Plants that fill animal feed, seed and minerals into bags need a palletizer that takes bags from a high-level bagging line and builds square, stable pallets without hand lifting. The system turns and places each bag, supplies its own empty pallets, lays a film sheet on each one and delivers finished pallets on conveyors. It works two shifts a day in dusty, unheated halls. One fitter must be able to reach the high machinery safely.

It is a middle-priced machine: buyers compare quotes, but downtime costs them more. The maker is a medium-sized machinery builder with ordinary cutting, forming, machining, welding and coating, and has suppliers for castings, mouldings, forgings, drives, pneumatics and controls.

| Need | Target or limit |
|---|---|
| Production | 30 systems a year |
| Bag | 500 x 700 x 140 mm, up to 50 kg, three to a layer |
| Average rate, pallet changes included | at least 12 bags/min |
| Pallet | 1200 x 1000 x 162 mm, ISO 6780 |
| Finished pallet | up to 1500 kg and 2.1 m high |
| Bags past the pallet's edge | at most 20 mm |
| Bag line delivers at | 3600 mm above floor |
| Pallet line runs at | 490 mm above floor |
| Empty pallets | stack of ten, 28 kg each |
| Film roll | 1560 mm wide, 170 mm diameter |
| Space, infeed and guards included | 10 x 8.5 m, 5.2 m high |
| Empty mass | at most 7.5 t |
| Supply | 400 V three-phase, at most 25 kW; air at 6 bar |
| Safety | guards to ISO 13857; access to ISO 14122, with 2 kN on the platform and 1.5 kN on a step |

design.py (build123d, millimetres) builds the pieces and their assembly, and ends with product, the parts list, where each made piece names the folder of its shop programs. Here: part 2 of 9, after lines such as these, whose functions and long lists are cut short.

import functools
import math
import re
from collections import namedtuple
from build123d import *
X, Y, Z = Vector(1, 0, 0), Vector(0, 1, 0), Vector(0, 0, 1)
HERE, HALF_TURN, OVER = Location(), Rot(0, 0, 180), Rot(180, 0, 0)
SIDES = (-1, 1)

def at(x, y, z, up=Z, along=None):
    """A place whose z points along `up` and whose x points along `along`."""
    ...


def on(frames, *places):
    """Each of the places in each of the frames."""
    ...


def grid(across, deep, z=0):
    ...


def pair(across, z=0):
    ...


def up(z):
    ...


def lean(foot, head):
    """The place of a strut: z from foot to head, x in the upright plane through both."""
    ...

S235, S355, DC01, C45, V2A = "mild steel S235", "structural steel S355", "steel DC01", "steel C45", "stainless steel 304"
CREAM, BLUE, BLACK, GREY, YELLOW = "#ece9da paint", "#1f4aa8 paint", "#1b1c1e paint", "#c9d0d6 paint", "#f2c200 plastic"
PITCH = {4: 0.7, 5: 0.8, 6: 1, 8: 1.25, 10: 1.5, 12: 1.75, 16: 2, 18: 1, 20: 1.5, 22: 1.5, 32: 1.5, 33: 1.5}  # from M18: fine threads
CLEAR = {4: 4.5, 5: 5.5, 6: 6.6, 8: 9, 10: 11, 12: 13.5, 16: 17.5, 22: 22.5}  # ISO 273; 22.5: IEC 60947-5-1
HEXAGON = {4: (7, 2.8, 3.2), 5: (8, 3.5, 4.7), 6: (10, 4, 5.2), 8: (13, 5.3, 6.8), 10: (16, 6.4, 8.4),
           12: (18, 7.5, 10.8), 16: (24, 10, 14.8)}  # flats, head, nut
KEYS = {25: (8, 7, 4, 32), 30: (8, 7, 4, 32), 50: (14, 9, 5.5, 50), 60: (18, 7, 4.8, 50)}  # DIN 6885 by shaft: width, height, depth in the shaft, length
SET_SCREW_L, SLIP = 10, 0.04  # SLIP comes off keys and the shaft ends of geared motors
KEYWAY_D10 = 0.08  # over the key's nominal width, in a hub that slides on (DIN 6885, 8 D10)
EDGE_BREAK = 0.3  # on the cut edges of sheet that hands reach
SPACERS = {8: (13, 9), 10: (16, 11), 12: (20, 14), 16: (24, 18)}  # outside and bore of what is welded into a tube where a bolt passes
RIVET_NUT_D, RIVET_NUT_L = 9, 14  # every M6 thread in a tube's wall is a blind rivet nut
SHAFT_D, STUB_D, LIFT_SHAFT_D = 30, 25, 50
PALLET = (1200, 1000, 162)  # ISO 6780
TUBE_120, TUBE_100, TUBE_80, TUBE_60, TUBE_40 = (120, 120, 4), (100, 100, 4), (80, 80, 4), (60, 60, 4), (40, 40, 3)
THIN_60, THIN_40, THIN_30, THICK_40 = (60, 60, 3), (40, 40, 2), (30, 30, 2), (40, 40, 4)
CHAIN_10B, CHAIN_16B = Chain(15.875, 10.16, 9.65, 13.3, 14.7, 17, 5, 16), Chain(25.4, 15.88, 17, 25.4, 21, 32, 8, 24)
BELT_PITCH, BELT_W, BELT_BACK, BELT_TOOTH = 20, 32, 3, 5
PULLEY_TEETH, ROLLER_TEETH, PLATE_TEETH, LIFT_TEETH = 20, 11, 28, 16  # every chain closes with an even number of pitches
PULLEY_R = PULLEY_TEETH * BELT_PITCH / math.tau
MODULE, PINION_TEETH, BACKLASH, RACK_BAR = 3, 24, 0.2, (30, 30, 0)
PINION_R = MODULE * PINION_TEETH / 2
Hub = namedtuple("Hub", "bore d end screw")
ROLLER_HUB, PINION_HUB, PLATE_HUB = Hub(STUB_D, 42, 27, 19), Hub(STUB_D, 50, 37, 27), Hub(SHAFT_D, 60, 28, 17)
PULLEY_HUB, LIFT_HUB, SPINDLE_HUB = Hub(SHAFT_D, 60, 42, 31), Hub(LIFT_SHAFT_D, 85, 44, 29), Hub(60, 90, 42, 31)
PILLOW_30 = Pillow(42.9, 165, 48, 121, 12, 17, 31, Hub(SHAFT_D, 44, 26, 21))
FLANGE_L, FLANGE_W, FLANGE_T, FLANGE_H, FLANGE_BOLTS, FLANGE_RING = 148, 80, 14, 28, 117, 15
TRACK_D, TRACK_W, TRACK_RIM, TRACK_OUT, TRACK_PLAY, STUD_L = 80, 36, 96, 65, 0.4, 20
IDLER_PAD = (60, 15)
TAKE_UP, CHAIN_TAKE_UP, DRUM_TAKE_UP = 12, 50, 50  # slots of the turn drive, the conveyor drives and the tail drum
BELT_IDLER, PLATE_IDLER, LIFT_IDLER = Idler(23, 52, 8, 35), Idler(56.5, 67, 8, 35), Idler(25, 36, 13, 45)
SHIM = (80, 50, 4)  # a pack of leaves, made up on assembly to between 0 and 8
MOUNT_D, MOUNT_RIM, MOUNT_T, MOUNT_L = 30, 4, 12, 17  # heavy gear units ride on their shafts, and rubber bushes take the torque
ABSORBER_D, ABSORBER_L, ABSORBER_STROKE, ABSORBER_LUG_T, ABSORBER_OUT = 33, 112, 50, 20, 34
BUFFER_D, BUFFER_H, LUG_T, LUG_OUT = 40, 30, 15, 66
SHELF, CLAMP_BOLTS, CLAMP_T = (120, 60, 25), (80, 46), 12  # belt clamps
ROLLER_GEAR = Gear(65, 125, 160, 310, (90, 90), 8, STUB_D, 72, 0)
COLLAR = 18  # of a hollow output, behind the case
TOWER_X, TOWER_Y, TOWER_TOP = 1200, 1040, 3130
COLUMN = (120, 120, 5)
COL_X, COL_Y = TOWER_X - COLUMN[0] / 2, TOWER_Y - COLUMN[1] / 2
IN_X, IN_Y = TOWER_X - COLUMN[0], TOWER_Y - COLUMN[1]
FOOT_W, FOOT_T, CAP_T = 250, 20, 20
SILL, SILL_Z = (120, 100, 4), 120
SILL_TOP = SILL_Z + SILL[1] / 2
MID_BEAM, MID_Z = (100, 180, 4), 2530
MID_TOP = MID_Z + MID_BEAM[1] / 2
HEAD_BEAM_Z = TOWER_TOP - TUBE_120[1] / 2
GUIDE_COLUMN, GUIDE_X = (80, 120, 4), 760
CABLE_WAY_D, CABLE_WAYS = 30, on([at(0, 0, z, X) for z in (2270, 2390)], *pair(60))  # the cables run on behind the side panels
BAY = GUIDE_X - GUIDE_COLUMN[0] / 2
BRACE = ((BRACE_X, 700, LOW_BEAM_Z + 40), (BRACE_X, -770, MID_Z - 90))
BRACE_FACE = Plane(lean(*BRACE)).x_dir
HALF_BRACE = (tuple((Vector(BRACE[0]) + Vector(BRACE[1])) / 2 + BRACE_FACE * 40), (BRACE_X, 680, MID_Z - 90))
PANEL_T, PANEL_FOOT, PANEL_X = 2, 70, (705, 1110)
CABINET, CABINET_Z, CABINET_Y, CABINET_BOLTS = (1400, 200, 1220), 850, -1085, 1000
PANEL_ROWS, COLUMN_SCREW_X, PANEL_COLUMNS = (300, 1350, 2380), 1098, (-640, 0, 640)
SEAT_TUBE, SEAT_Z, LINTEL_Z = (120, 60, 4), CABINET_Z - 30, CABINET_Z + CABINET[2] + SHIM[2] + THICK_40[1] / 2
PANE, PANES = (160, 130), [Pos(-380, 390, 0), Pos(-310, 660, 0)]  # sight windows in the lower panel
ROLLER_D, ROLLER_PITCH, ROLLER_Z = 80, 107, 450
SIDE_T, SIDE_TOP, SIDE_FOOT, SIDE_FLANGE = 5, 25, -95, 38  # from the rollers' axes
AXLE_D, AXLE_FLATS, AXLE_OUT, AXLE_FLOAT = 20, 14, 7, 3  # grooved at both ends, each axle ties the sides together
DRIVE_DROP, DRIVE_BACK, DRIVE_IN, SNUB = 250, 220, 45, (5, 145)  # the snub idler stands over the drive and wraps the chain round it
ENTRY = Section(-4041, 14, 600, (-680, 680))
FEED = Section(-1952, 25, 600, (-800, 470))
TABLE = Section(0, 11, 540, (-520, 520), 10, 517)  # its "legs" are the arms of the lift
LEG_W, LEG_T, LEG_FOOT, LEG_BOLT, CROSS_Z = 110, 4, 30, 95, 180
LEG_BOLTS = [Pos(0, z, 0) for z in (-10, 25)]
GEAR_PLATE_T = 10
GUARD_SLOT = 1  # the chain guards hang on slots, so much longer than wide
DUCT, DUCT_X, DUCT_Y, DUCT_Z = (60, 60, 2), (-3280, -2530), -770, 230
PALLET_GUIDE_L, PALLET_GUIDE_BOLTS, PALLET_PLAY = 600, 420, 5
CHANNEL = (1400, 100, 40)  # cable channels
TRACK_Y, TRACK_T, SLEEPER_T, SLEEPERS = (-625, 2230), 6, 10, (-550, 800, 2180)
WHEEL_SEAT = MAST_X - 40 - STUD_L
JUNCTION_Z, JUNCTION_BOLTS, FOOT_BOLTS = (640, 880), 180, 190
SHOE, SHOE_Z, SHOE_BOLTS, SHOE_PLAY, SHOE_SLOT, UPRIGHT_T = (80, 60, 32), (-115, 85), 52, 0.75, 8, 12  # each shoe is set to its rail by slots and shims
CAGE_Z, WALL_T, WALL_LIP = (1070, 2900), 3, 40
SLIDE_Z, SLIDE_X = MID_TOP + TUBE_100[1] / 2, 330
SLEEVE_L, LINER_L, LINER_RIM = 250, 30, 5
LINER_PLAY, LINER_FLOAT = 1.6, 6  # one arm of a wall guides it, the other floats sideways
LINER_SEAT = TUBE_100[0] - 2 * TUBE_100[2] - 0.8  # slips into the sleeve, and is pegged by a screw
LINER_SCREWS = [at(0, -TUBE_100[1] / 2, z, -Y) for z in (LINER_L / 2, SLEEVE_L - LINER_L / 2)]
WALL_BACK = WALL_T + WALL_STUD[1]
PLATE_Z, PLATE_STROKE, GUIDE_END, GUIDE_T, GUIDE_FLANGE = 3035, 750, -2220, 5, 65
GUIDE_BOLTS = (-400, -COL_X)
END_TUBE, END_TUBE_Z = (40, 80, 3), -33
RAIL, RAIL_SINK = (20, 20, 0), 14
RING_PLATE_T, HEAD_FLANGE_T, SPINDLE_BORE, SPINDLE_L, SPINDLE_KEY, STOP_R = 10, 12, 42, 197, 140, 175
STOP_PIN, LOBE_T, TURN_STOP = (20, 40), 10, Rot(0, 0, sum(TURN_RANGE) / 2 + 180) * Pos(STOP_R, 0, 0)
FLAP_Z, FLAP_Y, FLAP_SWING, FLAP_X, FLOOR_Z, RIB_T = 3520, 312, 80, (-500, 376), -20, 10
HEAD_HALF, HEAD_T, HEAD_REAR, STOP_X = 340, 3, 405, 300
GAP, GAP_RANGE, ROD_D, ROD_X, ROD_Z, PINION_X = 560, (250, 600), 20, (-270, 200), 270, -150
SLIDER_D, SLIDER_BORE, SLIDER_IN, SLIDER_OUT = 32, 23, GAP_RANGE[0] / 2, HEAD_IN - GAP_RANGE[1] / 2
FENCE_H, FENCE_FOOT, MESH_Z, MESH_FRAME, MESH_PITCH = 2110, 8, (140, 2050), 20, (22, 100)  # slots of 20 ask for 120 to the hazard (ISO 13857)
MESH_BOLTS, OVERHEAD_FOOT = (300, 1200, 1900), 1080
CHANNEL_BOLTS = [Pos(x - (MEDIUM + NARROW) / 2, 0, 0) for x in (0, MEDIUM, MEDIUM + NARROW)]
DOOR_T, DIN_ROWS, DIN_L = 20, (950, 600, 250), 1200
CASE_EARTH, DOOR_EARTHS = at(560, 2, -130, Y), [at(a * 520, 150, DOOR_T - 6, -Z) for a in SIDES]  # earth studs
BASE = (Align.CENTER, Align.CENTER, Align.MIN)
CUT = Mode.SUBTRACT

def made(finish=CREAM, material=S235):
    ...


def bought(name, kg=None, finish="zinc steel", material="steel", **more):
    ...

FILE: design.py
def tapped(d, places, depth, male=False):
    """Threads of a bought part, which start at each place and run down its z."""
    ends = [[[round(v, 3) for v in q.position] for q in (p, p * up(-depth))] for p in places]
    return [{"male": male, "d": d, "pitch": PITCH[d], "from": start, "to": end} for start, end in ends]


# ---------------------------------------------------------------- sketches
def outline(points, radii=0):
    """A polygon with one radius at all corners, or one for each."""
    with BuildSketch() as sketch:
        turn = sum(a[0] * b[1] - a[1] * b[0] for a, b in zip(points, points[1:] + points[:1]))
        Polygon(*(points if turn > 0 else points[::-1]), align=None)
        for point, radius in zip(points, radii if isinstance(radii, list) else [radii] * len(points)):
            if radius:
                fillet(sketch.vertices().sort_by_distance((*point, 0))[0], radius)
    return sketch.sketch


def oblong(xs, ys, radius=0):
    return outline([(xs[0], ys[0]), (xs[1], ys[0]), (xs[1], ys[1]), (xs[0], ys[1])], radius)


def hexagon(flats):
    with BuildSketch() as sketch:
        RegularPolygon(flats / 2, 6, major_radius=False)
    return sketch.sketch


def span(length):
    return -length / 2, length / 2


def tube_section(w, h, wall):
    with BuildSketch() as sketch:
        if wall:
            RectangleRounded(w, h, 2 * wall)
            RectangleRounded(w - 2 * wall, h - 2 * wall, wall, mode=CUT)
        else:
            Rectangle(w, h)
    return sketch.sketch


def slot(length, d):
    with BuildSketch() as sketch:
        SlotCenterToCenter(length, d)
    return sketch.sketch


def bend_radius(t):
    return t if t < 3 else 1.5 * t


def sheet_section(t, path):
    """Bent sheet seen from its edge: the path follows one face, the metal lies to its left."""
    points = [Vector(*p) for p in path]
    lefts = [Z.cross((b - a).normalized()) for a, b in zip(points, points[1:])]
    before, after = lefts[:1] + lefts, lefts + lefts[-1:]
    other = [tuple(p + (a + b) * (t / (1 + a.dot(b))))[:2] for p, a, b in zip(points, before, after)]
    turns = [a.cross(b).Z for a, b in zip(before, after)]
    radii = [[bend_radius(t) + t * (turn * way > 0) if abs(turn) > 1e-6 else 0 for turn in turns] for way in (1, -1)]
    return outline(list(path) + other[::-1], radii[0] + radii[1][::-1])


def strands(wheels, radius):
    """Equal wheels (x, y), listed anticlockwise; (x, y, -1) lies outside the loop.
    For each: its hub, its side, the angle at which the chain meets it, its wrap, and the length of the run that leaves it."""
    hubs, sides, angles, runs = [Vector(*w[:2]) for w in wheels], [(*w, 1)[2] for w in wheels], [], []
    for k, hub in enumerate(hubs):
        gap, step = hubs[k + 1 - len(hubs)] - hub, (sides[k + 1 - len(hubs)] - sides[k]) * radius
        angles.append(math.atan2(-gap.X, gap.Y) - math.asin(step / gap.length))
        runs.append(math.sqrt(gap.length ** 2 - step ** 2))
    return [(hub, sides[k], angles[k - 1], sides[k] * (angles[k] - angles[k - 1]) % math.tau, runs[k]) for k, hub in enumerate(hubs)]


def pitches(wheels, pitch, teeth):
    radius = teeth * pitch / math.tau
    return sum(wrap * radius + run for *_, wrap, run in strands(wheels, radius)) / pitch


def links(wheels, pitch, teeth):
    """The places of the rollers of a chain or teeth of a belt; x points outward."""
    radius, length = teeth * pitch / math.tau, pitches(wheels, pitch, teeth)
    path, count = strands(wheels, radius), round(length)
    places, along = [], (1e-9 - path[0][2]) % (math.tau / teeth) * radius
    for hub, side, start, wrap, run in path:
        while along < wrap * radius + run and len(places) < count:
            angle = start + side * min(along / radius, wrap)
            places.append(Pos(hub) * Rot(0, 0, math.degrees(angle)) * Pos(side * radius, max(along - wrap * radius, 0), 0))
            along += pitch * length / count
        along -= wrap * radius + run
    return places


def band(wheels, radius, thick):
    """A closed strip round equal wheels."""
    with BuildSketch() as sketch:
        for r, mode in ((radius + thick / 2, Mode.ADD), (radius - thick / 2, CUT)):
            if len(wheels) == 2:
                SlotCenterPoint(tuple((a + b) / 2 for a, b in zip(*wheels)), wheels[0], 2 * r, mode=mode)
            else:
                arcs = [[hub + X.rotate(Axis.Z, math.degrees(start + side * wrap * k / 2)) * (r - radius + side * radius) for k in range(3)]
                        for hub, side, start, wrap, _ in strands(wheels, radius)]
                add(Face(Wire([edge for arc, last in zip(arcs, arcs[-1:] + arcs)
                               for edge in (Edge.make_line(last[2], arc[0]), Edge.make_three_point_arc(*arc))])), mode=mode)
    return sketch.sketch


def toothed(d, gap, teeth):
    """A disc with the gap cut into it all round, the first on +x."""
    with BuildSketch() as sketch:
        Circle(d / 2)
        with PolarLocations(0, teeth):
            add(gap, mode=CUT)
    return sketch.sketch


def roller_seat(radius, chain):
    seat, flare = chain.roller / 2 + 0.4, math.radians(25)
    apex, far = radius - seat / math.sin(flare), radius + chain.roller
    return outline([(apex, 0), (far, -(far - apex) * math.tan(flare)), (far, (far - apex) * math.tan(flare))], [seat, 0, 0])


def involute_gap():
    base = PINION_R * math.cos(math.radians(20))

    def flank(r, side):
        roll = math.acos(min(base / r, 1))
        angle = (math.pi * MODULE / 2 + BACKLASH) / (2 * PINION_R) + math.tan(roll) - roll - math.tan(math.radians(20)) + math.radians(20)
        return r * math.cos(angle), side * r * math.sin(angle)

    root, tip = PINION_R - 1.25 * MODULE, PINION_R + 1.2 * MODULE
    with BuildSketch() as sketch:
        with BuildLine():
            Polyline(flank(base, 1), flank(root, 1), flank(root, -1), flank(base, -1))
            for side in SIDES:
                ThreePointArc(flank(base, side), flank(PINION_R, side), flank(tip, side))
            Line(flank(tip, 1), flank(tip, -1))
        make_face()
    return sketch.sketch


# ---------------------------------------------------------------- features, used inside BuildPart
def block(xs, ys, zs, mode=Mode.ADD):
    with Locations((sum(xs) / 2, sum(ys) / 2, sum(zs) / 2)):
        Box(*(abs(b - a) for a, b in (xs, ys, zs)), mode=mode)


def prism(sketch, z0, z1, place=HERE, mode=Mode.ADD):
    extrude(place * up(z0) * sketch, amount=z1 - z0, dir=Plane(place).z_dir, mode=mode)


def plate(t, xs, ys, radius=0):
    """A flat blank on z = 0; a negative thickness hangs under it."""
    prism(oblong(xs, ys, radius), min(t, 0), max(t, 0))


def boss(d, z0, z1, *places, mode=Mode.ADD):
    with Locations(*on(list(places) or [HERE], up(z0))):
        Cylinder(d / 2, z1 - z0, align=BASE, mode=mode)


def holes(d, places, depth):
    """Holes that start at each place and run down its z."""
    boss(d, -depth, 0, *places, mode=CUT)


def blind_holes(thread, places, depth):
    """Tapped to the depth; the drill goes three pitches further."""
    core, floor = round(thread - PITCH[thread] + 0.01, 1), -depth - 3 * PITCH[thread]
    for place in places:
        turned([(0, 0), (thread, 0), (thread, -depth), (core, -depth), (core, floor), (0, floor - 0.3 * core)], place, CUT)


def through(d, places=(HERE,), reach=200):
    boss(d, -reach, reach, *places, mode=CUT)


def turned(profile, place=HERE, mode=Mode.ADD):
    """A body of revolution from its half section, given as (diameter, z)."""
    revolve(place * Rot(90, 0, 0) * outline([(d / 2, z) for d, z in profile]), axis=Axis(place), mode=mode)


def sleeve(d, bore, z0, z1, edge=1):
    """A round bar or bush with lead-in chamfers."""
    inside = [(bore + edge, z1), (bore, z1 - edge / 2), (bore, z0 + edge / 2), (bore + edge, z0)] if bore else [(0, z1), (0, z0)]
    turned([(d - 2 * edge, z0), (d, z0 + edge), (d, z1 - edge), (d - 2 * edge, z1)] + inside)


def tube(section, axis, start, end):
    """A sawn length of tube or bar about an axis; the section's height is upright, or along y in a post."""
    prism(tube_section(*section), start, end, at(0, 0, 0, axis))


def strut(section, line, foot_face, head_face):
    """A tube along z, mitred to the two faces (given by their normals) that its line joins."""
    frame, length = Plane(lean(*line)), (Vector(line[1]) - Vector(line[0])).length
    tube(section, Z, -section[0], length + section[0])
    for z, normal, way in ((0, foot_face, 1), (length, head_face, -1)):
        split(bisect_by=Plane((0, 0, z), z_dir=(way * normal.dot(frame.x_dir) / normal.dot(frame.z_dir), 0, way)))


def folded(t, path, axis, start, end):
    """Bent sheet along an axis; the path is in (y, z) for X, (x, z) for Y and (x, y) for Z."""
    if axis is Y:
        axis, start, end = -Y, -end, -start
    prism(sheet_section(t, path), start, end, at(0, 0, 0, axis))


def break_edges(sheet, t, size):
    """Chamfers the cut edges on both faces of a sheet; holes that a head or a bush covers stay square. Size 0 leaves it as cut."""
    normals = {}
    for face in sheet.faces():
        for edge in face.edges():
            if abs(edge.length - t) > 0.01 and not (edge.is_closed and 2 * edge.radius <= MOUNT_D):
                normals.setdefault(edge, []).append(face.normal_at(edge @ 0.5))
    if size:
        chamfer([edge for edge, (a, b) in normals.items() if a.dot(b) < 0.5], size)


def spacer(thread, length):
    boss(SPACERS[thread][0], *span(length))
    through(SPACERS[thread][1])


def rivet_holes(places):
    holes(RIVET_NUT_D, places, RIVET_NUT_L)


def spacer_holes(thread, places):
    through(SPACERS[thread][0] + 0.2, places)


def key_shape(d, z=0, length=None, mode=Mode.ADD):
    """A parallel key, or its seat, on the +x side of a shaft."""
    wide, high, deep, long = KEYS[d]
    prism(slot((length or long) - wide, wide if mode == CUT else wide - SLIP), d / 2 - deep, d / 2 - deep + high, at(0, 0, z, X, Z), mode)


def shaft(d, start, end, keys=()):
    sleeve(d, 0, start, end, 1 if end - start < 1000 else 0.4)  # what is too long for the lathe is only deburred
    for z in keys:
        key_shape(d, z, mode=CUT)


def hub_screw(hub):
    return at(0, hub.d / 2, hub.screw, Y)


def hub_thread(hub):
    return tapped(8, [hub_screw(hub)], (hub.d - hub.bore) / 2)


def set_screw(hub):
    return at(0, hub.bore / 2 + SET_SCREW_L, hub.screw, Y)


def hub_bore(hub, keyed=True, play=0):
    """Bore H7, keyway on +x and tapped hole for the set screw on +y."""
    through(hub.bore, reach=300)
    if keyed:
        wide, high, deep, _ = KEYS[hub.bore]
        block((0, hub.bore / 2 - deep + high + 0.3), span(wide + play), span(600), CUT)
    holes(8, [hub_screw(hub)], hub.d / 2)


def slots(d, places, angle=0, length=TAKE_UP):
    for place in places:
        prism(slot(length, d), -20, 20, place * Rot(0, 0, angle), CUT)


def gear_seat(gear, d, opening=None, sliding=None, bushed=False):
    """Flange holes of a geared motor, plain, for bushes, or slots at the angle `sliding`, and a hole for its shaft, open toward the angle `opening`."""
    if sliding is None:
        through(MOUNT_D if bushed else CLEAR[gear.thread], grid(*gear.bolts), 20)
    else:
        slots(CLEAR[gear.thread], grid(*gear.bolts), sliding)
    if opening is None:
        through(d, reach=20)
    else:
        prism(slot(400, d), -20, 20, Rot(0, 0, opening) * Pos(200, 0, 0), CUT)


def rack(start, end, first, last):
    """A rack along x with its pitch line on z = 0, cut from gap `first` to gap `last`."""
    block((start, end), span(RACK_BAR[0]), (MODULE - RACK_BAR[1], MODULE))
    slope, half = math.tan(math.radians(20)), math.pi * MODULE / 4 + BACKLASH / 2
    gap = outline([(side * (half + z * slope), z) for side, z in ((-1, -1.25 * MODULE), (1, -1.25 * MODULE), (1, 2 * MODULE), (-1, 2 * MODULE))])
    gaps = [(at(k * math.pi * MODULE, 0, 0, -Y) * gap).face() for k in range(first, last + 1)]
    extrude(gaps, amount=RACK_BAR[0], both=True, mode=CUT)


# ---------------------------------------------------------------- families of bought parts
def bolt(d, length):
    """Grade 8.8. Like studs and set screws, it goes into a tapped hole with medium thread locker."""
    flats, head, _ = HEXAGON[d]
    prism(hexagon(flats), 0, head)
    boss(d, -length, 0)


def nut(d):
    """With a nylon insert."""
    flats, _, high = HEXAGON[d]
    prism(hexagon(flats), 0, high)
    boss(0.9 * flats, 0, high + 0.3 * d)
    through(d)


def thin_nut(d, flats, high):
    prism(hexagon(flats), 0, high)
    through(d)


def shoulder_screw(d, length, thread, deep):
    turned([(0, -deep), (thread, -deep), (thread, 0), (d - 0.05, 0), (d - 0.05, length), (1.5 * d, length), (1.5 * d, length + 0.7 * d), (0, length + 0.7 * d)])
    prism(hexagon(d / 2), length + 0.3 * d, length + d, mode=CUT)


def roller_chain(chain, wheels, teeth):
    """The link plates are drawn as two bands."""
    sides = band(wheels, teeth * chain.pitch / math.tau, chain.height)
    prism(sides, -chain.outer / 2, -chain.inner / 2)
    prism(sides, chain.inner / 2, chain.outer / 2)
    boss(chain.roller, *span(chain.inner), *links(wheels, chain.pitch, teeth))


def link_bolts(chain, z=0):
    return on(Pos(0, chain.lug, z), *pair(chain.pitch))


def attachment_link(chain):
    """An outer link with straight lugs (ISO 606, M2) on a chain that runs along x."""
    plate(chain.link / 2, span(2 * chain.pitch), (-chain.height / 2, chain.lug + 1.25 * chain.pin), 3)
    mirror(about=Plane.XY)
    block(span(3 * chain.pitch), span(chain.height + 0.2), span(chain.outer + 0.2), CUT)
    through(CLEAR[chain.pin], link_bolts(chain))


def toothed_belt(centres):
    wheels, root = [(0, 0), (centres, 0)], -BELT_BACK / 2
    prism(band(wheels, PULLEY_R, BELT_BACK), *span(BELT_W))
    tooth = outline([(0, -5.6), (0, 5.6), (root - BELT_TOOTH, 3.25), (root - BELT_TOOTH, -3.25)])
    extrude([(place * up(-BELT_W / 2) * tooth).face() for place in links(wheels, BELT_PITCH, PULLEY_TEETH)], amount=BELT_W, dir=Z)


def sprocket(chain, teeth, z=0):
    radius = teeth * chain.pitch / math.tau
    prism(toothed(2 * radius + 0.6 * chain.roller, roller_seat(radius, chain), teeth), *span(chain.inner - 0.2), up(z))


def pulley():
    rim = PULLEY_R - BELT_BACK / 2 - 0.1
    prism(toothed(2 * rim, outline([(rim - 5.5, -3.9), (rim + 1, -6.3), (rim + 1, 6.3), (rim - 5.5, 3.9)]), PULLEY_TEETH), -18, 18)
    boss(136, -1, 1, up(-19), up(19))


def track_wheel(flanges):
    near, far, groove = TRACK_OUT - TRACK_W / 2, TRACK_OUT + TRACK_W / 2, RAIL[0] / 2 + TRACK_PLAY
    inner, outer = [(TRACK_D - 4, near), (TRACK_D, near + 2)], [(TRACK_D, far - 3), (TRACK_D - 6, far)]
    if flanges > 0:
        outer = [(TRACK_D, TRACK_OUT + groove), (TRACK_RIM, TRACK_OUT + groove + 1), (TRACK_RIM, far)]
    if flanges > 1:
        inner = [(TRACK_RIM, near), (TRACK_RIM, TRACK_OUT - groove - 1), (TRACK_D, TRACK_OUT - groove)]
    turned([(20.1, near), *inner, *outer, (20.1, far)])


def idler_bolt(idler):
    return Pos(idler.eccentric, 0, idler.length)


def idler_core(idler, wide):
    """Its longer end is a hexagon for the spanner that turns it."""
    near, far, d = idler.middle - wide / 2 - 0.1, idler.middle + wide / 2 + 0.1, idler.journal + 5
    turned([(0, 0), (d, 0), (d, near), (idler.journal, near), (idler.journal, far), (d, far), (d, idler.length), (0, idler.length)])
    prism(hexagon(41 if d < 41 else 55), *((0, near) if near > idler.length - far else (far, idler.length)))
    through(12.5, [idler_bolt(idler)])


def pillow_block(size):
    """The shaft lies along z, the foot toward -y."""
    sole = at(0, -size.height, 0, Y)
    prism(oblong(span(size.length), span(size.width), 8), 0, size.foot, sole)
    boss(2 * size.height - 2, *span(size.body))
    block(span(2 * size.height - 6), (-size.height, 0), span(size.body))
    through(size.ring.d + 0.1)
    through(CLEAR[size.thread], on(sole, *pair(size.bolts)))


def pillow_bolts(size):
    return on(at(0, size.foot - size.height, 0, Y), *pair(size.bolts))


def output_hub(gear):
    return Hub(gear.shaft, gear.shaft + 20, 0, -gear.depth - COLLAR / 2)


def inverter_place(gear):
    """On the motor's housing: x along the motor, z away from it."""
    return at(gear.half + 45 + 0.36 * gear.length, 0, -gear.d / 2 - 5, Y * gear.inverter if gear.inverter else -Z, X) * up(gear.d / 2)


def gear_socket(gear, k):
    return inverter_place(gear) * at(0.3 * gear.length + 18, k * 40, 30, X)


def gear_input(gear, k):
    return gear_socket(gear, k) * Pos(0, 32, 0)


def geared_motor(gear):
    """Right-angle gear case behind its flange on z = 0, finned motor along +x, brake and encoder cowl, inverter."""
    plate(-gear.depth, (-gear.half, gear.half + 25), span(2 * gear.half), gear.half / 4)
    motor, d, length = at(gear.half + 45, 0, -gear.d / 2 - 5, X), gear.d, gear.length
    turned([(0, -25), (0.55 * d, -25), (0.6 * d, -12), (d - 6, 0), (d - 6, 14), (0, 14)], motor)
    prism(toothed(d, oblong((d / 2 - 10, d), span(d / 8)), 16), 14, 0.6 * length, motor)
    turned([(0, 0.6 * length), (d - 2, 0.6 * length), (d - 2, length - 18), (d - 30, length), (0, length)], motor)
    prism(oblong(span(0.3 * length), span(0.45 * d)), -22, 4, inverter_place(gear))
    prism(oblong(span(0.6 * length), span(0.9 * d), 12), 4, 80, inverter_place(gear))
    boss(24, -20, 0, *[gear_socket(gear, k) for k in (-1, 0, 1)])
    boss(14, -20, 0, *[gear_input(gear, k) for k in (-1, 0, 1)])
    boss(gear.shaft + 20.2, -gear.depth, 0, mode=CUT)
    holes(gear.thread, grid(*gear.bolts), 2.5 * gear.thread)


def gear_output(gear):
    if gear.stub:
        turned([(0, -gear.depth), (gear.shaft + 20, -gear.depth), (gear.shaft + 20, -1), (gear.shaft - SLIP, -1),
                (gear.shaft - SLIP, gear.stub - 1), (gear.shaft - 2, gear.stub), (0, gear.stub)])
        key_shape(gear.shaft, gear.stub - 19)
    else:
        boss(gear.shaft + 20, -gear.depth - COLLAR, -1)
        hub_bore(output_hub(gear))


def gear_unit(gear, name, kg):
    return bought(name, kg, BLUE, "aluminium", threads=tapped(gear.thread, grid(*gear.bolts), 2.5 * gear.thread))


def output_unit(gear, name, kg):
    return bought(name, kg, "steel", threads=[] if gear.stub else hub_thread(output_hub(gear)))


def ram_length(ram):
    return ram.tail + ram.body + ram.stroke + ram.head


def ram_ports(ram):
    return [at(ram.cap / 2 + 14, 0, z, X) for z in (ram.tail + 16, ram.tail + ram.body + ram.stroke - 16)]


def ram_eye(ram, neck):
    across = at(0, 0, 0, Y)
    boss(2 * ram.pin, *span(ram.seat - 0.4), across)
    block(span(1.5 * ram.pin), span(ram.seat - 0.4), (0, neck))
    through(ram.pin, [across], ram.seat)


def air_cylinder(ram):
    """From the pin of its rear eye along +z."""
    front = ram.tail + ram.body + ram.stroke
    ram_eye(ram, ram.tail)
    prism(oblong(span(ram.cap - 4), span(ram.cap - 4), ram.cap / 4), ram.tail, front)
    for z in (ram.tail, front - 32):
        prism(oblong(span(ram.cap), span(ram.cap), 6), z, z + 32)
    boss(16, -15, 0, *ram_ports(ram))
    boss(ram.bore, ram.tail + 32, front - 32, mode=CUT)
    boss(ram.rod + 0.2, front - 32, front, mode=CUT)


def piston_rod(ram):
    """From the pin of its eye along -z."""
    piston = ram.tail + 32 - ram_length(ram)
    ram_eye(ram, -ram.pin - 10)
    boss(ram.rod, piston, -ram.pin - 8)
    boss(ram.bore - 0.2, piston, piston + ram.body - 64)


def mesh_panel(x0, x1, z0, z1, bolts=()):
    """A tube frame with welded wires, standing in the xz plane."""
    rails = [z0, z1 - MESH_FRAME] + [OVERHEAD_FOOT] * (z0 < OVERHEAD_FOOT)
    uprights, rows = int((x1 - x0 - 60) // MESH_PITCH[0]), int((z1 - z0 - 60) // MESH_PITCH[1])
    with Locations(((x0 + x1) / 2, 0, (z0 + z1) / 2)):
        with Locations(*[(a * (x1 - x0 - MESH_FRAME) / 2, 0, 0) for a in SIDES]):
            Box(MESH_FRAME, 30, z1 - z0)
        with Locations(*[(0, 0, z + MESH_FRAME / 2 - (z0 + z1) / 2) for z in rails]):
            Box(x1 - x0 - MESH_FRAME, MESH_FRAME, MESH_FRAME)
        with Locations(*[((k - (uprights - 1) / 2) * MESH_PITCH[0], 8.6, 0) for k in range(uprights)]):
            Box(2, 2, z1 - z0 - MESH_FRAME)
        with Locations(*[(0, 5.4, (k - (rows - 1) / 2) * MESH_PITCH[1]) for k in range(rows)]):
            Box(x1 - x0 - MESH_FRAME, 3, 3)
    if bolts:
        through(CLEAR[6], [at(x, 0, z, X) for x in (x0, x1) for z in bolts], MESH_FRAME)


def tube_plug(w, h, wall):
    """Its ribs are drawn pressed flat."""
    plate(4, span(w), span(h), 2 * wall)
    plate(-15, span(w - 2 * wall), span(h - 2 * wall), wall)


def enclosure(size):
    """A sheet steel case that stands on y = 0 and is open toward +z."""
    wide, deep, high = size
    block(span(wide), (0, high), (-deep, 0))
    block(span(wide - 4), (2, high - 2), (2 - deep, -2), CUT)
    block(span(wide - 40), (20, high - 20), (-2, 0), CUT)


def door_leaves(size):
    """Both leaves as one, shut, without their hinges and gasket."""
    wide, _, high = size
    plate(DOOR_T, span(wide - 4), (2, high - 2), 4)
    block(span(wide - 16), (8, high - 8), (0, DOOR_T - 6), CUT)
    block(span(5), (0, high), (DOOR_T - 4, DOOR_T), CUT)
    boss(30, 0, 8, Pos(45, high / 2, DOOR_T))  # lock
    boss(6, 0, 12, *DOOR_EARTHS)


def din_module(wide, high, deep, ways):
    """A device that clips on a 35 mm top-hat rail (IEC 60715), with a row of terminals above and below."""
    block(span(wide), span(high), (4, 0.65 * deep))
    block(span(wide), span(0.55 * high), (4, deep))
    block(span(wide), span(35.1), (6.4, 7.5), CUT)
    block(span(wide), span(34), (4, 6.4), CUT)
    holes(4.5, [Pos((k + 0.5) * wide / ways - wide / 2, b * 0.39 * high, 0.65 * deep) for k in range(ways) for b in SIDES], 6)


def roller_places(section):
    return [(k - (section.rollers - 1) / 2) * ROLLER_PITCH for k in range(section.rollers)]


@functools.cache
def chain_wheels(section):
    """The end rollers, the snub idler and the drive, with y pointing down. The drive stands as high in its slots as an even chain lets it."""
    xs, x = roller_places(section), section.legs[1] - DRIVE_BACK
    wheels, drop = [(xs[0], 0), (xs[-1], 0), (x + SNUB[0], SNUB[1], -1)], DRIVE_DROP - CHAIN_TAKE_UP / 2
    count = 2 * math.ceil(pitches(wheels + [(x, drop)], CHAIN_10B.pitch, ROLLER_TEETH) / 2)
    for _ in range(12):
        drop += (count - pitches(wheels + [(x, drop)], CHAIN_10B.pitch, ROLLER_TEETH)) * CHAIN_10B.pitch
    return wheels + [(x, drop)]


def conveyor_chain(section):
    count = round(pitches(chain_wheels(section), CHAIN_10B.pitch, ROLLER_TEETH))
    return bought(f"roller chain 10B-1, {count} pitches", count * 0.015, "steel")


@functools.cache
def meshed(section):
    """The places of a section's rollers, its snub idler and its drive, each turned into mesh with the chain."""
    pins, places = [p.position for p in links(chain_wheels(section), CHAIN_10B.pitch, ROLLER_TEETH)], []
    for hub in [Vector(x, 0) for x in roller_places(section)] + [Vector(*wheel[:2]) for wheel in chain_wheels(section)[2:]]:
        way = min((pin - hub for pin in pins), key=lambda v: v.length)
        places.append(at(section.x, 0, ROLLER_Z, Y) * Pos(hub) * Rot(0, 0, math.degrees(math.atan2(way.Y, way.X))))
    return places


def guard_bolts(section):
    return [at(a * (section.rollers / 2 - 2) * ROLLER_PITCH, -2, -20, -Y) for a in SIDES]


def side_places(*sections):
    return [Pos(s.x, 0, ROLLER_Z) * side * Pos(0, -s.half, 0) for s in sections for side in (HERE, HALF_TURN)]


def conveyor_side(section):
    """An angle; on the table, where the chain runs close to it, a thicker flat."""
    length = span(section.rollers * ROLLER_PITCH)
    if section is TABLE:
        block(length, (0, section.wall), (SIDE_FOOT, SIDE_TOP))
    else:
        folded(SIDE_T, [(0, SIDE_TOP), (0, SIDE_FOOT), (SIDE_FLANGE, SIDE_FOOT)], X, *length)
    with Locations(*[(x, 0, -AXLE_D / 2) for x in roller_places(section)]):
        Box(AXLE_FLATS + 0.8, 4 * section.wall, 50, align=BASE, mode=CUT)
    holes(5, guard_bolts(section), section.wall + 5)


def chain_guard(section):
    folded(2, [(section.half - section.chain + 9, 38), (-2, 38), (-2, -35)], X, *span(section.rollers * ROLLER_PITCH))
    slots(CLEAR[5], guard_bolts(section), length=GUARD_SLOT)
    holes(AXLE_D + 3, [at(x, -2, 0, -Y) for x in roller_places(section)], 3)


def conveyor_roller(section):
    sleeve(ROLLER_D, 0, section.wall + 5 - section.half, section.chain - 11, 2)
    boss(38, section.chain - 11, section.chain + 10)
    sprocket(CHAIN_10B, ROLLER_TEETH, section.chain)
    through(AXLE_D + 0.1, reach=section.half)


def roller_axle(section):
    """The grooves at the chain's end locate it; the others leave room for the frame's width."""
    boss(AXLE_D, *span(2 * (section.half + AXLE_OUT)))
    for b, play in zip(SIDES, (AXLE_FLOAT, 0.4)):
        with Locations(*pair(2 * AXLE_FLATS, b * (section.half - section.wall / 2))):
            Box(AXLE_FLATS, AXLE_D, section.wall + 2 * play, mode=CUT)


def liner(across):
    plate(-LINER_RIM, span(TUBE_100[0]), span(TUBE_100[1]), 8)
    plate(LINER_L, span(LINER_SEAT), span(LINER_SEAT), 5)
    prism(oblong(span(TUBE_80[0] + across), span(TUBE_80[1] + LINER_PLAY), 8), -LINER_RIM, LINER_L, mode=CUT)
    holes(CLEAR[4], LINER_SCREWS[:1], 15)


def cable_gland(d):
    turned([(0.75 * d, -8), (d, -8), (d, 0), (d + 7, 0), (d + 7, 20), (d + 2, 28), (0.75 * d, 28)])


def wall_pan(wall):
    folded(WALL_T, [(wall.half, -WALL_LIP), (wall.half, 0), (-wall.half, 0), (-wall.half, -WALL_LIP)], Z, *(z - SLIDE_Z for z in CAGE_Z))


def arm_stops(wall):
    """Two screws on top of an arm, whose heads meet the liners at the ends of the travel."""
    outer, inner = -MID_BEAM[0] / 2 - LINER_RIM, SLEEVE_L - MID_BEAM[0] / 2 + LINER_RIM
    return [Pos(0, y, TUBE_80[1] / 2) for y in (outer - wall.close - 5, inner + wall.open + 5)]


def wall_arm(wall):
    tube(TUBE_80, Y, -wall.close - 80, wall.face - WALL_BACK)
    rivet_holes(arm_stops(wall))


def centring_guide(side):
    path = [(-440, 20 * side), (-380, 0), (STOP_X - 5, 0)]
    folded(5, path[::side], Z, FLOOR_Z + 8 - ROD_Z, 32)
    through(SLIDER_D + 0.2, [at(x, 0, 0, Y) for x in ROD_X])
    through(30, [at(120, 0, 80 - ROD_Z, Y)])
    prism(oblong(span(38), span(38), 3), -10, 10, at(PINION_X + side * (PINION_R + 12), 0, 0, Y), CUT)


def stop_lobe(t, pin):
    """An ear on a round plate, with the hole that a stop pin is welded into."""
    prism(slot(STOP_R, 44), 0, t, pin * Pos(-STOP_R / 2, 0, 0))
    through(STOP_PIN[0] + 0.2, [pin])


def screwed_rail(axis, screws):
    tube(RAIL, axis, screws[0] - 38, screws[-1] + 38)
    with Locations(*[Pos(axis * s) * up(RAIL[1] / 2) for s in screws]):
        CounterSinkHole(CLEAR[6] / 2, RAIL_SINK / 2, RAIL[1] + 1, 90)


# ---------------------------------------------------------------- pieces used all over
@bought("rubber buffer 40 x 30, stud M8", 0.08, "black rubber", "rubber", threads=tapped(8, [HERE], 12, True))
def make_buffer():
    with BuildPart() as part:
        boss(BUFFER_D, 0, BUFFER_H)
        boss(8, -12, 0)
    return part.part


ABSORBER = "hydraulic emergency-stop shock absorber M33 x 1.5, stroke 50, 450 J, with return spring and end stop"


@bought(ABSORBER, 0.5, "blackened steel", threads=tapped(ABSORBER_D, [HERE], ABSORBER_L, True))
def make_absorber():
    with BuildPart() as part:
        turned([(0, -ABSORBER_L), (ABSORBER_D, -ABSORBER_L), (ABSORBER_D, 0), (42, 0), (42, BUFFER_H - 12), (12.1, BUFFER_H - 12),
                (12.1, -20), (22.1, -20), (22.1, -ABSORBER_STROKE - 40), (0, -ABSORBER_STROKE - 40)])
    return part.part


@bought(ABSORBER, 0.15, "chrome")
def make_absorber_plunger():
    with BuildPart() as part:
        boss(12, -20, BUFFER_H + ABSORBER_STROKE)
        boss(22, -35, -20)
        boss(25, -12, 0, up(BUFFER_H + ABSORBER_STROKE))
    return part.part


@bought("locking ring M33 x 1.5", 0.03, "blackened steel", threads=tapped(ABSORBER_D, [HERE], 8))
def make_absorber_nut():
    with BuildPart() as part:
        sleeve(42, ABSORBER_D, -8, 0, 0.5)
    return part.part


@bought("collar bush 12 x 30 x 17, rubber bonded between steel sleeves", 0.05, "black rubber")
def make_gear_bush():
    with BuildPart() as part:
        turned([(12.5, 0), (38, 0), (38, MOUNT_RIM), (MOUNT_D + 0.08, MOUNT_RIM), (MOUNT_D + 0.08, MOUNT_L - 1), (MOUNT_D - 2, MOUNT_L), (12.5, MOUNT_L)])
    return part.part

@bought("pack of slotted shims 80 x 50, leaves of 0.5", 0.12, "stainless steel", "stainless steel")
def make_shim_pack():
    with BuildPart() as part:
        plate(SHIM[2], span(SHIM[0]), span(SHIM[1]), 3)
        slots(CLEAR[8], pair(SHOE_BOLTS), length=4)
    return part.part


@bought("ribbed cable bush for a hole of 30", 0.003, "black plastic", "HDPE")
def make_cable_grommet():
    with BuildPart() as part:
        turned([(25, -8), (CABLE_WAY_D, -8), (CABLE_WAY_D, 0), (36, 0), (36, 2), (28, 2), (25, 1)])
    return part.part


@made()
def make_beam_spacer():
    with BuildPart() as part:
        spacer(12, TUBE_120[0])
    return part.part


@made()
def make_post_spacer():
    with BuildPart() as part:
        spacer(16, TUBE_120[1])
    return part.part


@made()
def make_joist_spacer():
    with BuildPart() as part:
        spacer(10, TUBE_60[0])
    return part.part


@made(BLUE)
def make_end_spacer():
    with BuildPart() as part:
        spacer(8, END_TUBE[0])
    return part.part


@made()
def make_buffer_lug():
    with BuildPart() as part:
        plate(-LUG_T, (-30, LUG_OUT), span(60))
        through(8)
    return part.part


@made()
def make_buffer_pad():
    """The tapped weld pad of buffers, pallet guides and trestle posts."""
    with BuildPart() as part:
        plate(-LUG_T, span(TUBE_60[0]), span(TUBE_60[1]), 4)
        through(8)
    return part.part


@made()
def make_idler_pad():
    with BuildPart() as part:
        plate(-IDLER_PAD[1], span(IDLER_PAD[0]), span(IDLER_PAD[0]))
        through(12, [idler_bolt(BELT_IDLER)])
    return part.part


@made()
def make_sensor_tab():
    with BuildPart() as part:
        plate(-6, span(40), (-80, 20), 4)
        through(18)
    return part.part


@made()
def make_long_tab():
    with BuildPart() as part:
        plate(-6, span(40), (-20, 250), 4)
        through(18)
    return part.part


@made(material=DC01)
def make_cable_channel(edge=EDGE_BREAK):
    with BuildPart() as part:
        length, wide, high = CHANNEL
        folded(2, [(-wide / 2, high), (-wide / 2, 0), (wide / 2, 0), (wide / 2, high)], X, *span(length))
        through(CLEAR[6], CHANNEL_BOLTS)
        through(8, list(GridLocations(240, 56, 6, 2)))  # for ties
        break_edges(part, 2, edge)
    return part.part


@made()
def make_belt_shelf():
    with BuildPart() as part:
        plate(-SHELF[2], span(SHELF[0]), span(SHELF[1]))
        through(6, grid(*CLAMP_BOLTS))
    return part.part


@bought("clamp plate for timing belt T20, 32 wide", 0.18, "aluminium", "aluminium")
def make_belt_clamp():
    with BuildPart() as part:
        plate(CLAMP_T, span(SHELF[0] - 20), span(SHELF[1]))
        block(span(SHELF[0]), span(BELT_W + 1), (0, BELT_BACK), CUT)
        with GridLocations(BELT_PITCH, 1, 5, 1):
            Box(11, BELT_W + 1, BELT_BACK + BELT_TOOTH + 0.3, align=BASE, mode=CUT)
        through(CLEAR[6], grid(*CLAMP_BOLTS))
    return part.part


@made()
def make_slide_sleeve():
    with BuildPart() as part:
        tube(TUBE_100, Z, 0, SLEEVE_L)
        holes(4, LINER_SCREWS, 10)
    return part.part


@made("black plastic", "PA6")
def make_slide_liner():
    with BuildPart() as part:
        liner(LINER_PLAY)
    return part.part


@made("black plastic", "PA6")
def make_floating_liner():
    with BuildPart() as part:
        liner(LINER_FLOAT)
    return part.part


@bought("round-ended shaft key 8 x 7 x 32, C45, DIN 6885", 0.013, "steel")
def make_key():
    with BuildPart() as part:
        key_shape(SHAFT_D)
    return part.part


@bought("round-ended shaft key 14 x 9 x 50, C45, DIN 6885", 0.046, "steel")
def make_lift_key():
    with BuildPart() as part:
        key_shape(LIFT_SHAFT_D)
    return part.part


@bought("blind rivet nut M6, reduced head, sheet 3-5.5, steel", 0.004, threads=tapped(6, [up(-7)], RIVET_NUT_L - 7))
def make_rivet_nut():
    with BuildPart() as part:
        turned([(7.2, 0), (RIVET_NUT_D, 0), (RIVET_NUT_D, -RIVET_NUT_L), (6, -RIVET_NUT_L), (6, -7), (7.2, -7)])
    return part.part


@bought("serrated lock nut M18 x 1", 0.007, "chrome", "brass", threads=tapped(18, [up(4)], 4))
def make_sensor_nut():
    with BuildPart() as part:
        thin_nut(18, 24, 4)
    return part.part


@bought("ISO4035 M12")
def make_jam_nut():
    with BuildPart() as part:
        thin_nut(12, 18, 6)
    return part.part


@bought("ISO4035 M5")
def make_rail_nut():
    with BuildPart() as part:
        thin_nut(5, 8, 2.5)
    return part.part


@bought("ISO4026 M8x10")
def make_set_screw():
    with BuildPart() as part:
        boss(8, -SET_SCREW_L, 0)
    return part.part


GROOVED, FLANGED = (f"{tread} polyurethane track roller 80 on sealed bearings, stud M16" for tread in ("grooved", "flanged"))
PLAIN = "plain polyurethane track roller 80 on sealed bearings, stud M16, adjustable by an eccentric of 1.5"  # drawn centred
STUD = [(0, -STUD_L), (16, -STUD_L), (16, 0), (30, 0), (30, 46.9), (20, 46.9), (20, 83.1), (30, 83.1), (30, 84.5), (0, 84.5)]


@bought(GROOVED, 0.4, threads=tapped(16, [HERE], STUD_L, True))
def make_track_stud():
    with BuildPart() as part:
        turned(STUD)
    return part.part


@bought(GROOVED, 0.6, "#e08a2e plastic")
def make_track_wheel():
    with BuildPart() as part:
        track_wheel(flanges=2)
    return part.part


@bought(PLAIN, 0.4, threads=tapped(16, [HERE], STUD_L, True))
def make_plain_stud():
    with BuildPart() as part:
        turned(STUD)
    return part.part


@bought(PLAIN, 0.5, "#e8e6da plastic")
def make_plain_wheel():
    with BuildPart() as part:
        track_wheel(flanges=0)
    return part.part


@bought(FLANGED, 0.4, threads=tapped(16, [HERE], STUD_L, True))
def make_flanged_stud():
    with BuildPart() as part:
        turned(STUD)
    return part.part


@bought(FLANGED, 0.55, "#e08a2e plastic")
def make_flanged_wheel():
    with BuildPart() as part:
        track_wheel(flanges=1)
    return part.part


UCP206, UCP210, UCFL206 = "pillow block UCP206, shaft 30", "pillow block UCP210, shaft 50", "oval flanged bearing unit UCFL206, shaft 30"


@bought(UCP206, 1.1, "dark grey paint", "cast iron")
def make_pillow_block():
    with BuildPart() as part:
        pillow_block(PILLOW_30)
    return part.part


@bought(UCP206, 0.2, "steel", threads=hub_thread(PILLOW_30.ring))
def make_pillow_ring():
    with BuildPart() as part:
        boss(PILLOW_30.ring.d, -14, PILLOW_30.ring.end)
        hub_bore(PILLOW_30.ring, keyed=False)
    return part.part


@bought(UCFL206, 0.8, "dark grey paint", "cast iron")
def make_flange_bearing():
    with BuildPart() as part:
        ear, waist = FLANGE_BOLTS / 2 + 6, FLANGE_W / 2 - 4
        prism(outline([(-ear, -14), (-16, -waist), (16, -waist), (ear, -14), (ear, 14), (16, waist), (-16, waist), (-ear, 14)]), 0, FLANGE_T)
        boss(FLANGE_L - FLANGE_BOLTS, 0, FLANGE_T, *pair(FLANGE_BOLTS))
        boss(FLANGE_W, 0, FLANGE_H)
        through(PILLOW_30.ring.d + 0.1)
        through(CLEAR[12], pair(FLANGE_BOLTS))
    return part.part


@bought(UCFL206, 0.2, "steel", threads=hub_thread(PILLOW_30.ring))
def make_flange_ring():
    with BuildPart() as part:
        boss(PILLOW_30.ring.d, -14, PILLOW_30.ring.end)
        hub_bore(PILLOW_30.ring, keyed=False)
    return part.part


@bought("timing pulley T20, 20 teeth, 32 mm belt, bore 30, keyway 8", 1.3, "aluminium", "aluminium", threads=hub_thread(PULLEY_HUB))
def make_pulley():
    with BuildPart() as part:
        pulley()
        boss(PULLEY_HUB.d, 0, PULLEY_HUB.end)
        hub_bore(PULLEY_HUB)
    return part.part


TENSIONER = "tension pulley T20, 20 teeth, on a sealed bearing and eccentric core"


@bought(TENSIONER, 1.2, "aluminium", "aluminium")
def make_idler_pulley():
    with BuildPart() as part:
        pulley()
        through(BELT_IDLER.journal + 0.1)
    return part.part


@bought(TENSIONER, 0.38)
def make_idler_core():
    with BuildPart() as part:
        idler_core(BELT_IDLER, 40)
    return part.part


@made("blackened steel", C45)
def make_pinion():
    with BuildPart() as part:
        prism(toothed(2 * (PINION_R + MODULE), involute_gap(), PINION_TEETH), *span(RACK_BAR[0]))
        boss(PINION_HUB.d, 0, PINION_HUB.end)
        hub_bore(PINION_HUB, play=KEYWAY_D10)
    return part.part


# ---------------------------------------------------------------- tower
@made()
def make_foot():
    with BuildPart() as part:
        plate(FOOT_T, span(FOOT_W), span(FOOT_W), 10)
        through(20.5, grid(FOOT_BOLTS, FOOT_BOLTS))  # for M16 anchors
    return part.part


@made()
def make_column():
    with BuildPart() as part:
        tube(COLUMN, Z, FOOT_T, TOWER_TOP - CAP_T)
        spacer_holes(12, [at(0, 0, PLATE_Z, Y)])
        rivet_holes([at(a * (COL_X - COLUMN_SCREW_X), -COLUMN[1] / 2, z, -Y) for a in SIDES for z in PANEL_ROWS])
    return part.part


@made()
def make_column_cap():
    with BuildPart() as part:
        plate(-CAP_T, span(COLUMN[0]), span(COLUMN[1]), 10)
        through(16)
    return part.part


@made()
def make_sill():
    with BuildPart() as part:
        tube(SILL, X, -IN_X, IN_X)
        rivet_holes([at(x, -SILL[0] / 2, 0, -Y) for x in PANEL_COLUMNS])
    return part.part


@made()
def make_head_beam():
    with BuildPart() as part:
        tube(TUBE_120, X, -IN_X, IN_X)
        spacer_holes(12, [at(a * GUIDE_BOLTS[0], 0, PLATE_Z - HEAD_BEAM_Z, Y) for a in SIDES])
    return part.part


@made()
def make_guide_column():
    with BuildPart() as part:
        tube(GUIDE_COLUMN, Z, SILL_TOP, TOWER_TOP - TUBE_120[1])
        rivet_holes([at(0, -GUIDE_COLUMN[1] / 2, z, -Y) for z in PANEL_ROWS])
        through(CABLE_WAY_D, CABLE_WAYS)
    return part.part


@made()
def make_mid_beam():
    with BuildPart() as part:
        tube(MID_BEAM, X, -BAY, BAY)
        rivet_holes([at(x, -MID_BEAM[0] / 2, 0, -Y) for x in PANEL_COLUMNS])
    return part.part


@made()
def make_mid_stub():
    with BuildPart() as part:
        tube(MID_BEAM, X, *span(IN_X - BAY - GUIDE_COLUMN[0]))
    return part.part


@made()
def make_side_beam():
    with BuildPart() as part:
        tube(MID_BEAM, Y, -IN_Y, IN_Y)
    return part.part


@made()
def make_side_tie():
    """Ties the tower's columns, and the dispenser's legs."""
    with BuildPart() as part:
        tube(TUBE_80, Y, -IN_Y, IN_Y)
    return part.part


@made()
def make_brace():
    with BuildPart() as part:
        strut(TUBE_80, BRACE, Z, Z)
    return part.part


@made()
def make_half_brace():
    with BuildPart() as part:
        strut(TUBE_80, HALF_BRACE, BRACE_FACE, Z)
    return part.part


@made()
def make_cabinet_seat():
    with BuildPart() as part:
        tube(SEAT_TUBE, X, -BAY, BAY)
        rivet_holes([at(x, -60, 0, -Y) for x in PANEL_COLUMNS] + pair(CABINET_BOLTS, 30))
    return part.part


@made()
def make_cabinet_lintel():
    with BuildPart() as part:
        tube(THICK_40, X, -BAY, BAY)
        rivet_holes([at(x, -20, 0, -Y) for x in PANEL_COLUMNS] + on(OVER, *pair(CABINET_BOLTS, 20)))
    return part.part


@made(material=DC01)
def make_side_panel(edge=EDGE_BREAK):
    with BuildPart() as part:
        plate(PANEL_T, (0, PANEL_X[1] - PANEL_X[0]), (PANEL_FOOT, MID_TOP), 3)
        through(CLEAR[6], [Pos(x - PANEL_X[0], z, 0) for x in (GUIDE_X, COLUMN_SCREW_X) for z in PANEL_ROWS])
        break_edges(part, PANEL_T, edge)
    return part.part


@made(material=DC01)
def make_lower_panel(edge=EDGE_BREAK):
    with BuildPart() as part:
        plate(PANEL_T, span(2 * PANEL_X[0] - 4), (PANEL_FOOT, CABINET_Z - 2), 3)
        through(CLEAR[6], [Pos(x, z, 0) for x in PANEL_COLUMNS for z in (SILL_Z, SEAT_Z)])
        for pane in PANES:
            prism(oblong(span(PANE[0]), span(PANE[1]), 8), 0, PANEL_T, pane, CUT)
        break_edges(part, PANEL_T, edge)
    return part.part


@bought("polycarbonate pane 200 x 170 x 4", 0.16, "clear", "PC")
def make_pane():
    with BuildPart() as part:
        plate(-4, span(PANE[0] + 40), span(PANE[1] + 40), 8)
    return part.part


@made(material=DC01)
def make_upper_panel(edge=EDGE_BREAK):
    with BuildPart() as part:
        plate(PANEL_T, span(2 * PANEL_X[0] - 4), (LINTEL_Z - 20, MID_TOP), 3)
        through(CLEAR[6], [Pos(x, z, 0) for x in PANEL_COLUMNS for z in (LINTEL_Z, MID_Z)])
        for place in pair(1040):  # sight slots
            prism(oblong(span(80), (2250, MID_Z), 5), 0, PANEL_T, place, CUT)
        break_edges(part, PANEL_T, edge)
    return part.part


# ---------------------------------------------------------------- roller conveyors
@made()
def make_short_side(edge=EDGE_BREAK):
    with BuildPart() as part:
        conveyor_side(ENTRY)
        break_edges(part, SIDE_T, edge)
    return part.part


@made()
def make_long_side(edge=EDGE_BREAK):
    with BuildPart() as part:
        conveyor_side(FEED)
        break_edges(part, SIDE_T, edge)
    return part.part


@made()
def make_table_side(edge=EDGE_BREAK):
    with BuildPart() as part:
        conveyor_side(TABLE)
        break_edges(part, TABLE.wall, edge)
    return part.part


@made(material=DC01)
def make_short_guard(edge=EDGE_BREAK):
    with BuildPart() as part:
        chain_guard(ENTRY)
        break_edges(part, 2, edge)
    return part.part


@made(material=DC01)
def make_long_guard(edge=EDGE_BREAK):
    with BuildPart() as part:
        chain_guard(FEED)
        break_edges(part, 2, edge)
    return part.part


@made(material=DC01)
def make_table_guard(edge=EDGE_BREAK):
    with BuildPart() as part:
        chain_guard(TABLE)
        break_edges(part, 2, edge)
    return part.part


@made()
def make_conveyor_leg(edge=EDGE_BREAK):
    with BuildPart() as part:
        half = LEG_W / 2
        folded(LEG_T, [(-half, SIDE_FLANGE), (-half, 0), (half, 0), (half, SIDE_FLANGE)], Z, LEG_FOOT, ROLLER_Z + SIDE_FOOT)
        prism(slot(90, CLEAR[10]), -10, 10, at(0, 0, LEG_BOLT + 10, Y, Z), CUT)
        break_edges(part, LEG_T, edge)
    return part.part


@made()
def make_leg_slide():
    with BuildPart() as part:
        plate(-10, span(LEG_W - 22), (-LEG_BOLT + 8, 45), 0)
        through(10, LEG_BOLTS)
    return part.part


@made()
def make_leg_shoe():
    with BuildPart() as part:
        plate(8, span(LEG_W), (-15, 90), 5)
        through(CLEAR[12], [Pos(0, 60, 0)])
    return part.part


@made()
def make_leg_tie():
    with BuildPart() as part:
        tube(TUBE_60, Y, *span(2 * (ENTRY.half - LEG_T)))
    return part.part


@made()
def make_roller_gear_plate():
    with BuildPart() as part:
        plate(GEAR_PLATE_T, (30 - DRIVE_BACK, 70), (-90, DRIVE_DROP + SIDE_FOOT - 10))
        slots(CLEAR[ROLLER_GEAR.thread], grid(*ROLLER_GEAR.bolts), 90, CHAIN_TAKE_UP)
        slots(48, [HERE], 90, CHAIN_TAKE_UP)
        through(12, [Pos(-SNUB[0], DRIVE_DROP - SNUB[1], 0)])
    return part.part


@made()
def make_pallet_stop(edge=EDGE_BREAK):
    with BuildPart() as part:
        plate(5, span(ROLLER_PITCH - AXLE_D - 3), (0, 235), 4)
        break_edges(part, 5, edge)
    return part.part


@made()
def make_pallet_guide(edge=EDGE_BREAK):
    with BuildPart() as part:
        reach, end = PALLET[1] / 2 + PALLET_PLAY - FEED.half - LUG_T, PALLET_GUIDE_L / 2
        folded(5, [(-25, 0), (116, 0), (116, reach)], X, -end, end)
        for a in SIDES:  # lead-in
            prism(outline([(a * end, reach), (a * (end - 200), reach), (a * end, reach + 60)]), -130, -100, at(0, 0, 0, -Y), CUT)
        through(CLEAR[8], pair(PALLET_GUIDE_BOLTS))
        break_edges(part, 5, edge)
    return part.part


@made()
def make_duct_bracket(edge=EDGE_BREAK):
    with BuildPart() as part:
        prism(outline([(0, 175), (0, 70), (-90, -45), (-215, -45), (-215, 40), (-120, 175)]), 0, 5)
        prism(oblong(span(DUCT[0] - 10), span(DUCT[1] - 10), 6), 0, 5, Pos(DUCT_Y + FEED.half, 0, 0), CUT)
        break_edges(part, 5, edge)
    return part.part


@made("stainless steel", V2A)
def make_cable_duct():
    with BuildPart() as part:
        tube(DUCT, X, *span(DUCT_X[1] - DUCT_X[0]))
    return part.part


LONG_ROLLER, SHORT_ROLLER = (f"pallet conveyor roller 80 x 2 x {length}, galvanised, sealed bearings, grooved axle, sprocket 10B 11 teeth"
                             for length in (1190, 1060))


@bought(LONG_ROLLER, 5.2)
def make_roller():
    with BuildPart() as part:
        conveyor_roller(ENTRY)
    return part.part


@bought(LONG_ROLLER, 2.9)
def make_roller_axle():
    with BuildPart() as part:
        roller_axle(ENTRY)
    return part.part


@bought(SHORT_ROLLER, 4.6)
def make_table_roller():
    with BuildPart() as part:
        conveyor_roller(TABLE)
    return part.part


@bought(SHORT_ROLLER, 2.6)
def make_table_axle():
    with BuildPart() as part:
        roller_axle(TABLE)
    return part.part


@conveyor_chain(ENTRY)
def make_short_chain():
    with BuildPart() as part:
        roller_chain(CHAIN_10B, chain_wheels(ENTRY), ROLLER_TEETH)
    return part.part


@conveyor_chain(FEED)
def make_long_chain():
    with BuildPart() as part:
        roller_chain(CHAIN_10B, chain_wheels(FEED), ROLLER_TEETH)
    return part.part


@conveyor_chain(TABLE)
def make_table_chain():
    with BuildPart() as part:
        roller_chain(CHAIN_10B, chain_wheels(TABLE), ROLLER_TEETH)
    return part.part


SNUB_IDLER = "idler sprocket 10B-1, 11 teeth, on a sealed bearing and stud M12"


@bought(SNUB_IDLER, 0.2, threads=tapped(12, [HERE], GEAR_PLATE_T, True))
def make_snub_stud():
    with BuildPart() as part:
        near = DRIVE_IN - GEAR_PLATE_T - CHAIN_10B.inner / 2
        boss(12, -GEAR_PLATE_T, 0)
        prism(hexagon(30), 0, near)
        boss(17, near, near + CHAIN_10B.inner)
        boss(24, 0, 3, up(near + CHAIN_10B.inner))
    return part.part


@bought(SNUB_IDLER, 0.15, "steel")
def make_snub_sprocket():
    with BuildPart() as part:
        sprocket(CHAIN_10B, ROLLER_TEETH)
        through(17.1)
    return part.part


WIRED = "400 V, with inverter, brake chopper and resistor, safe stop and thermal protector"
ROLLER_MOTOR = f"worm geared motor 0.75 kW, 30:1, brake, encoder, {WIRED}"


@gear_unit(ROLLER_GEAR, ROLLER_MOTOR, 19)
def make_roller_motor():
    with BuildPart() as part:
        geared_motor(ROLLER_GEAR)
    return part.part


@output_unit(ROLLER_GEAR, ROLLER_MOTOR, 1.8)
def make_roller_output():
    with BuildPart() as part:
        gear_output(ROLLER_GEAR)
    return part.part


@bought("sprocket 10B-1, 11 teeth, bore 25, keyway 8", 0.3, "steel", threads=hub_thread(ROLLER_HUB))
def make_roller_sprocket():
    with BuildPart() as part:
        sprocket(CHAIN_10B, ROLLER_TEETH)
        boss(38, 0, 8)
        boss(ROLLER_HUB.d, 8, ROLLER_HUB.end)
        hub_bore(ROLLER_HUB)
    return part.part


# ---------------------------------------------------------------- pallet separator
@made()
def make_sleeper():
    with BuildPart() as part:
        plate(SLEEPER_T, span(2 * WHEEL_SEAT), span(100), 5)
        through(CLEAR[12], pair(560))
    return part.part
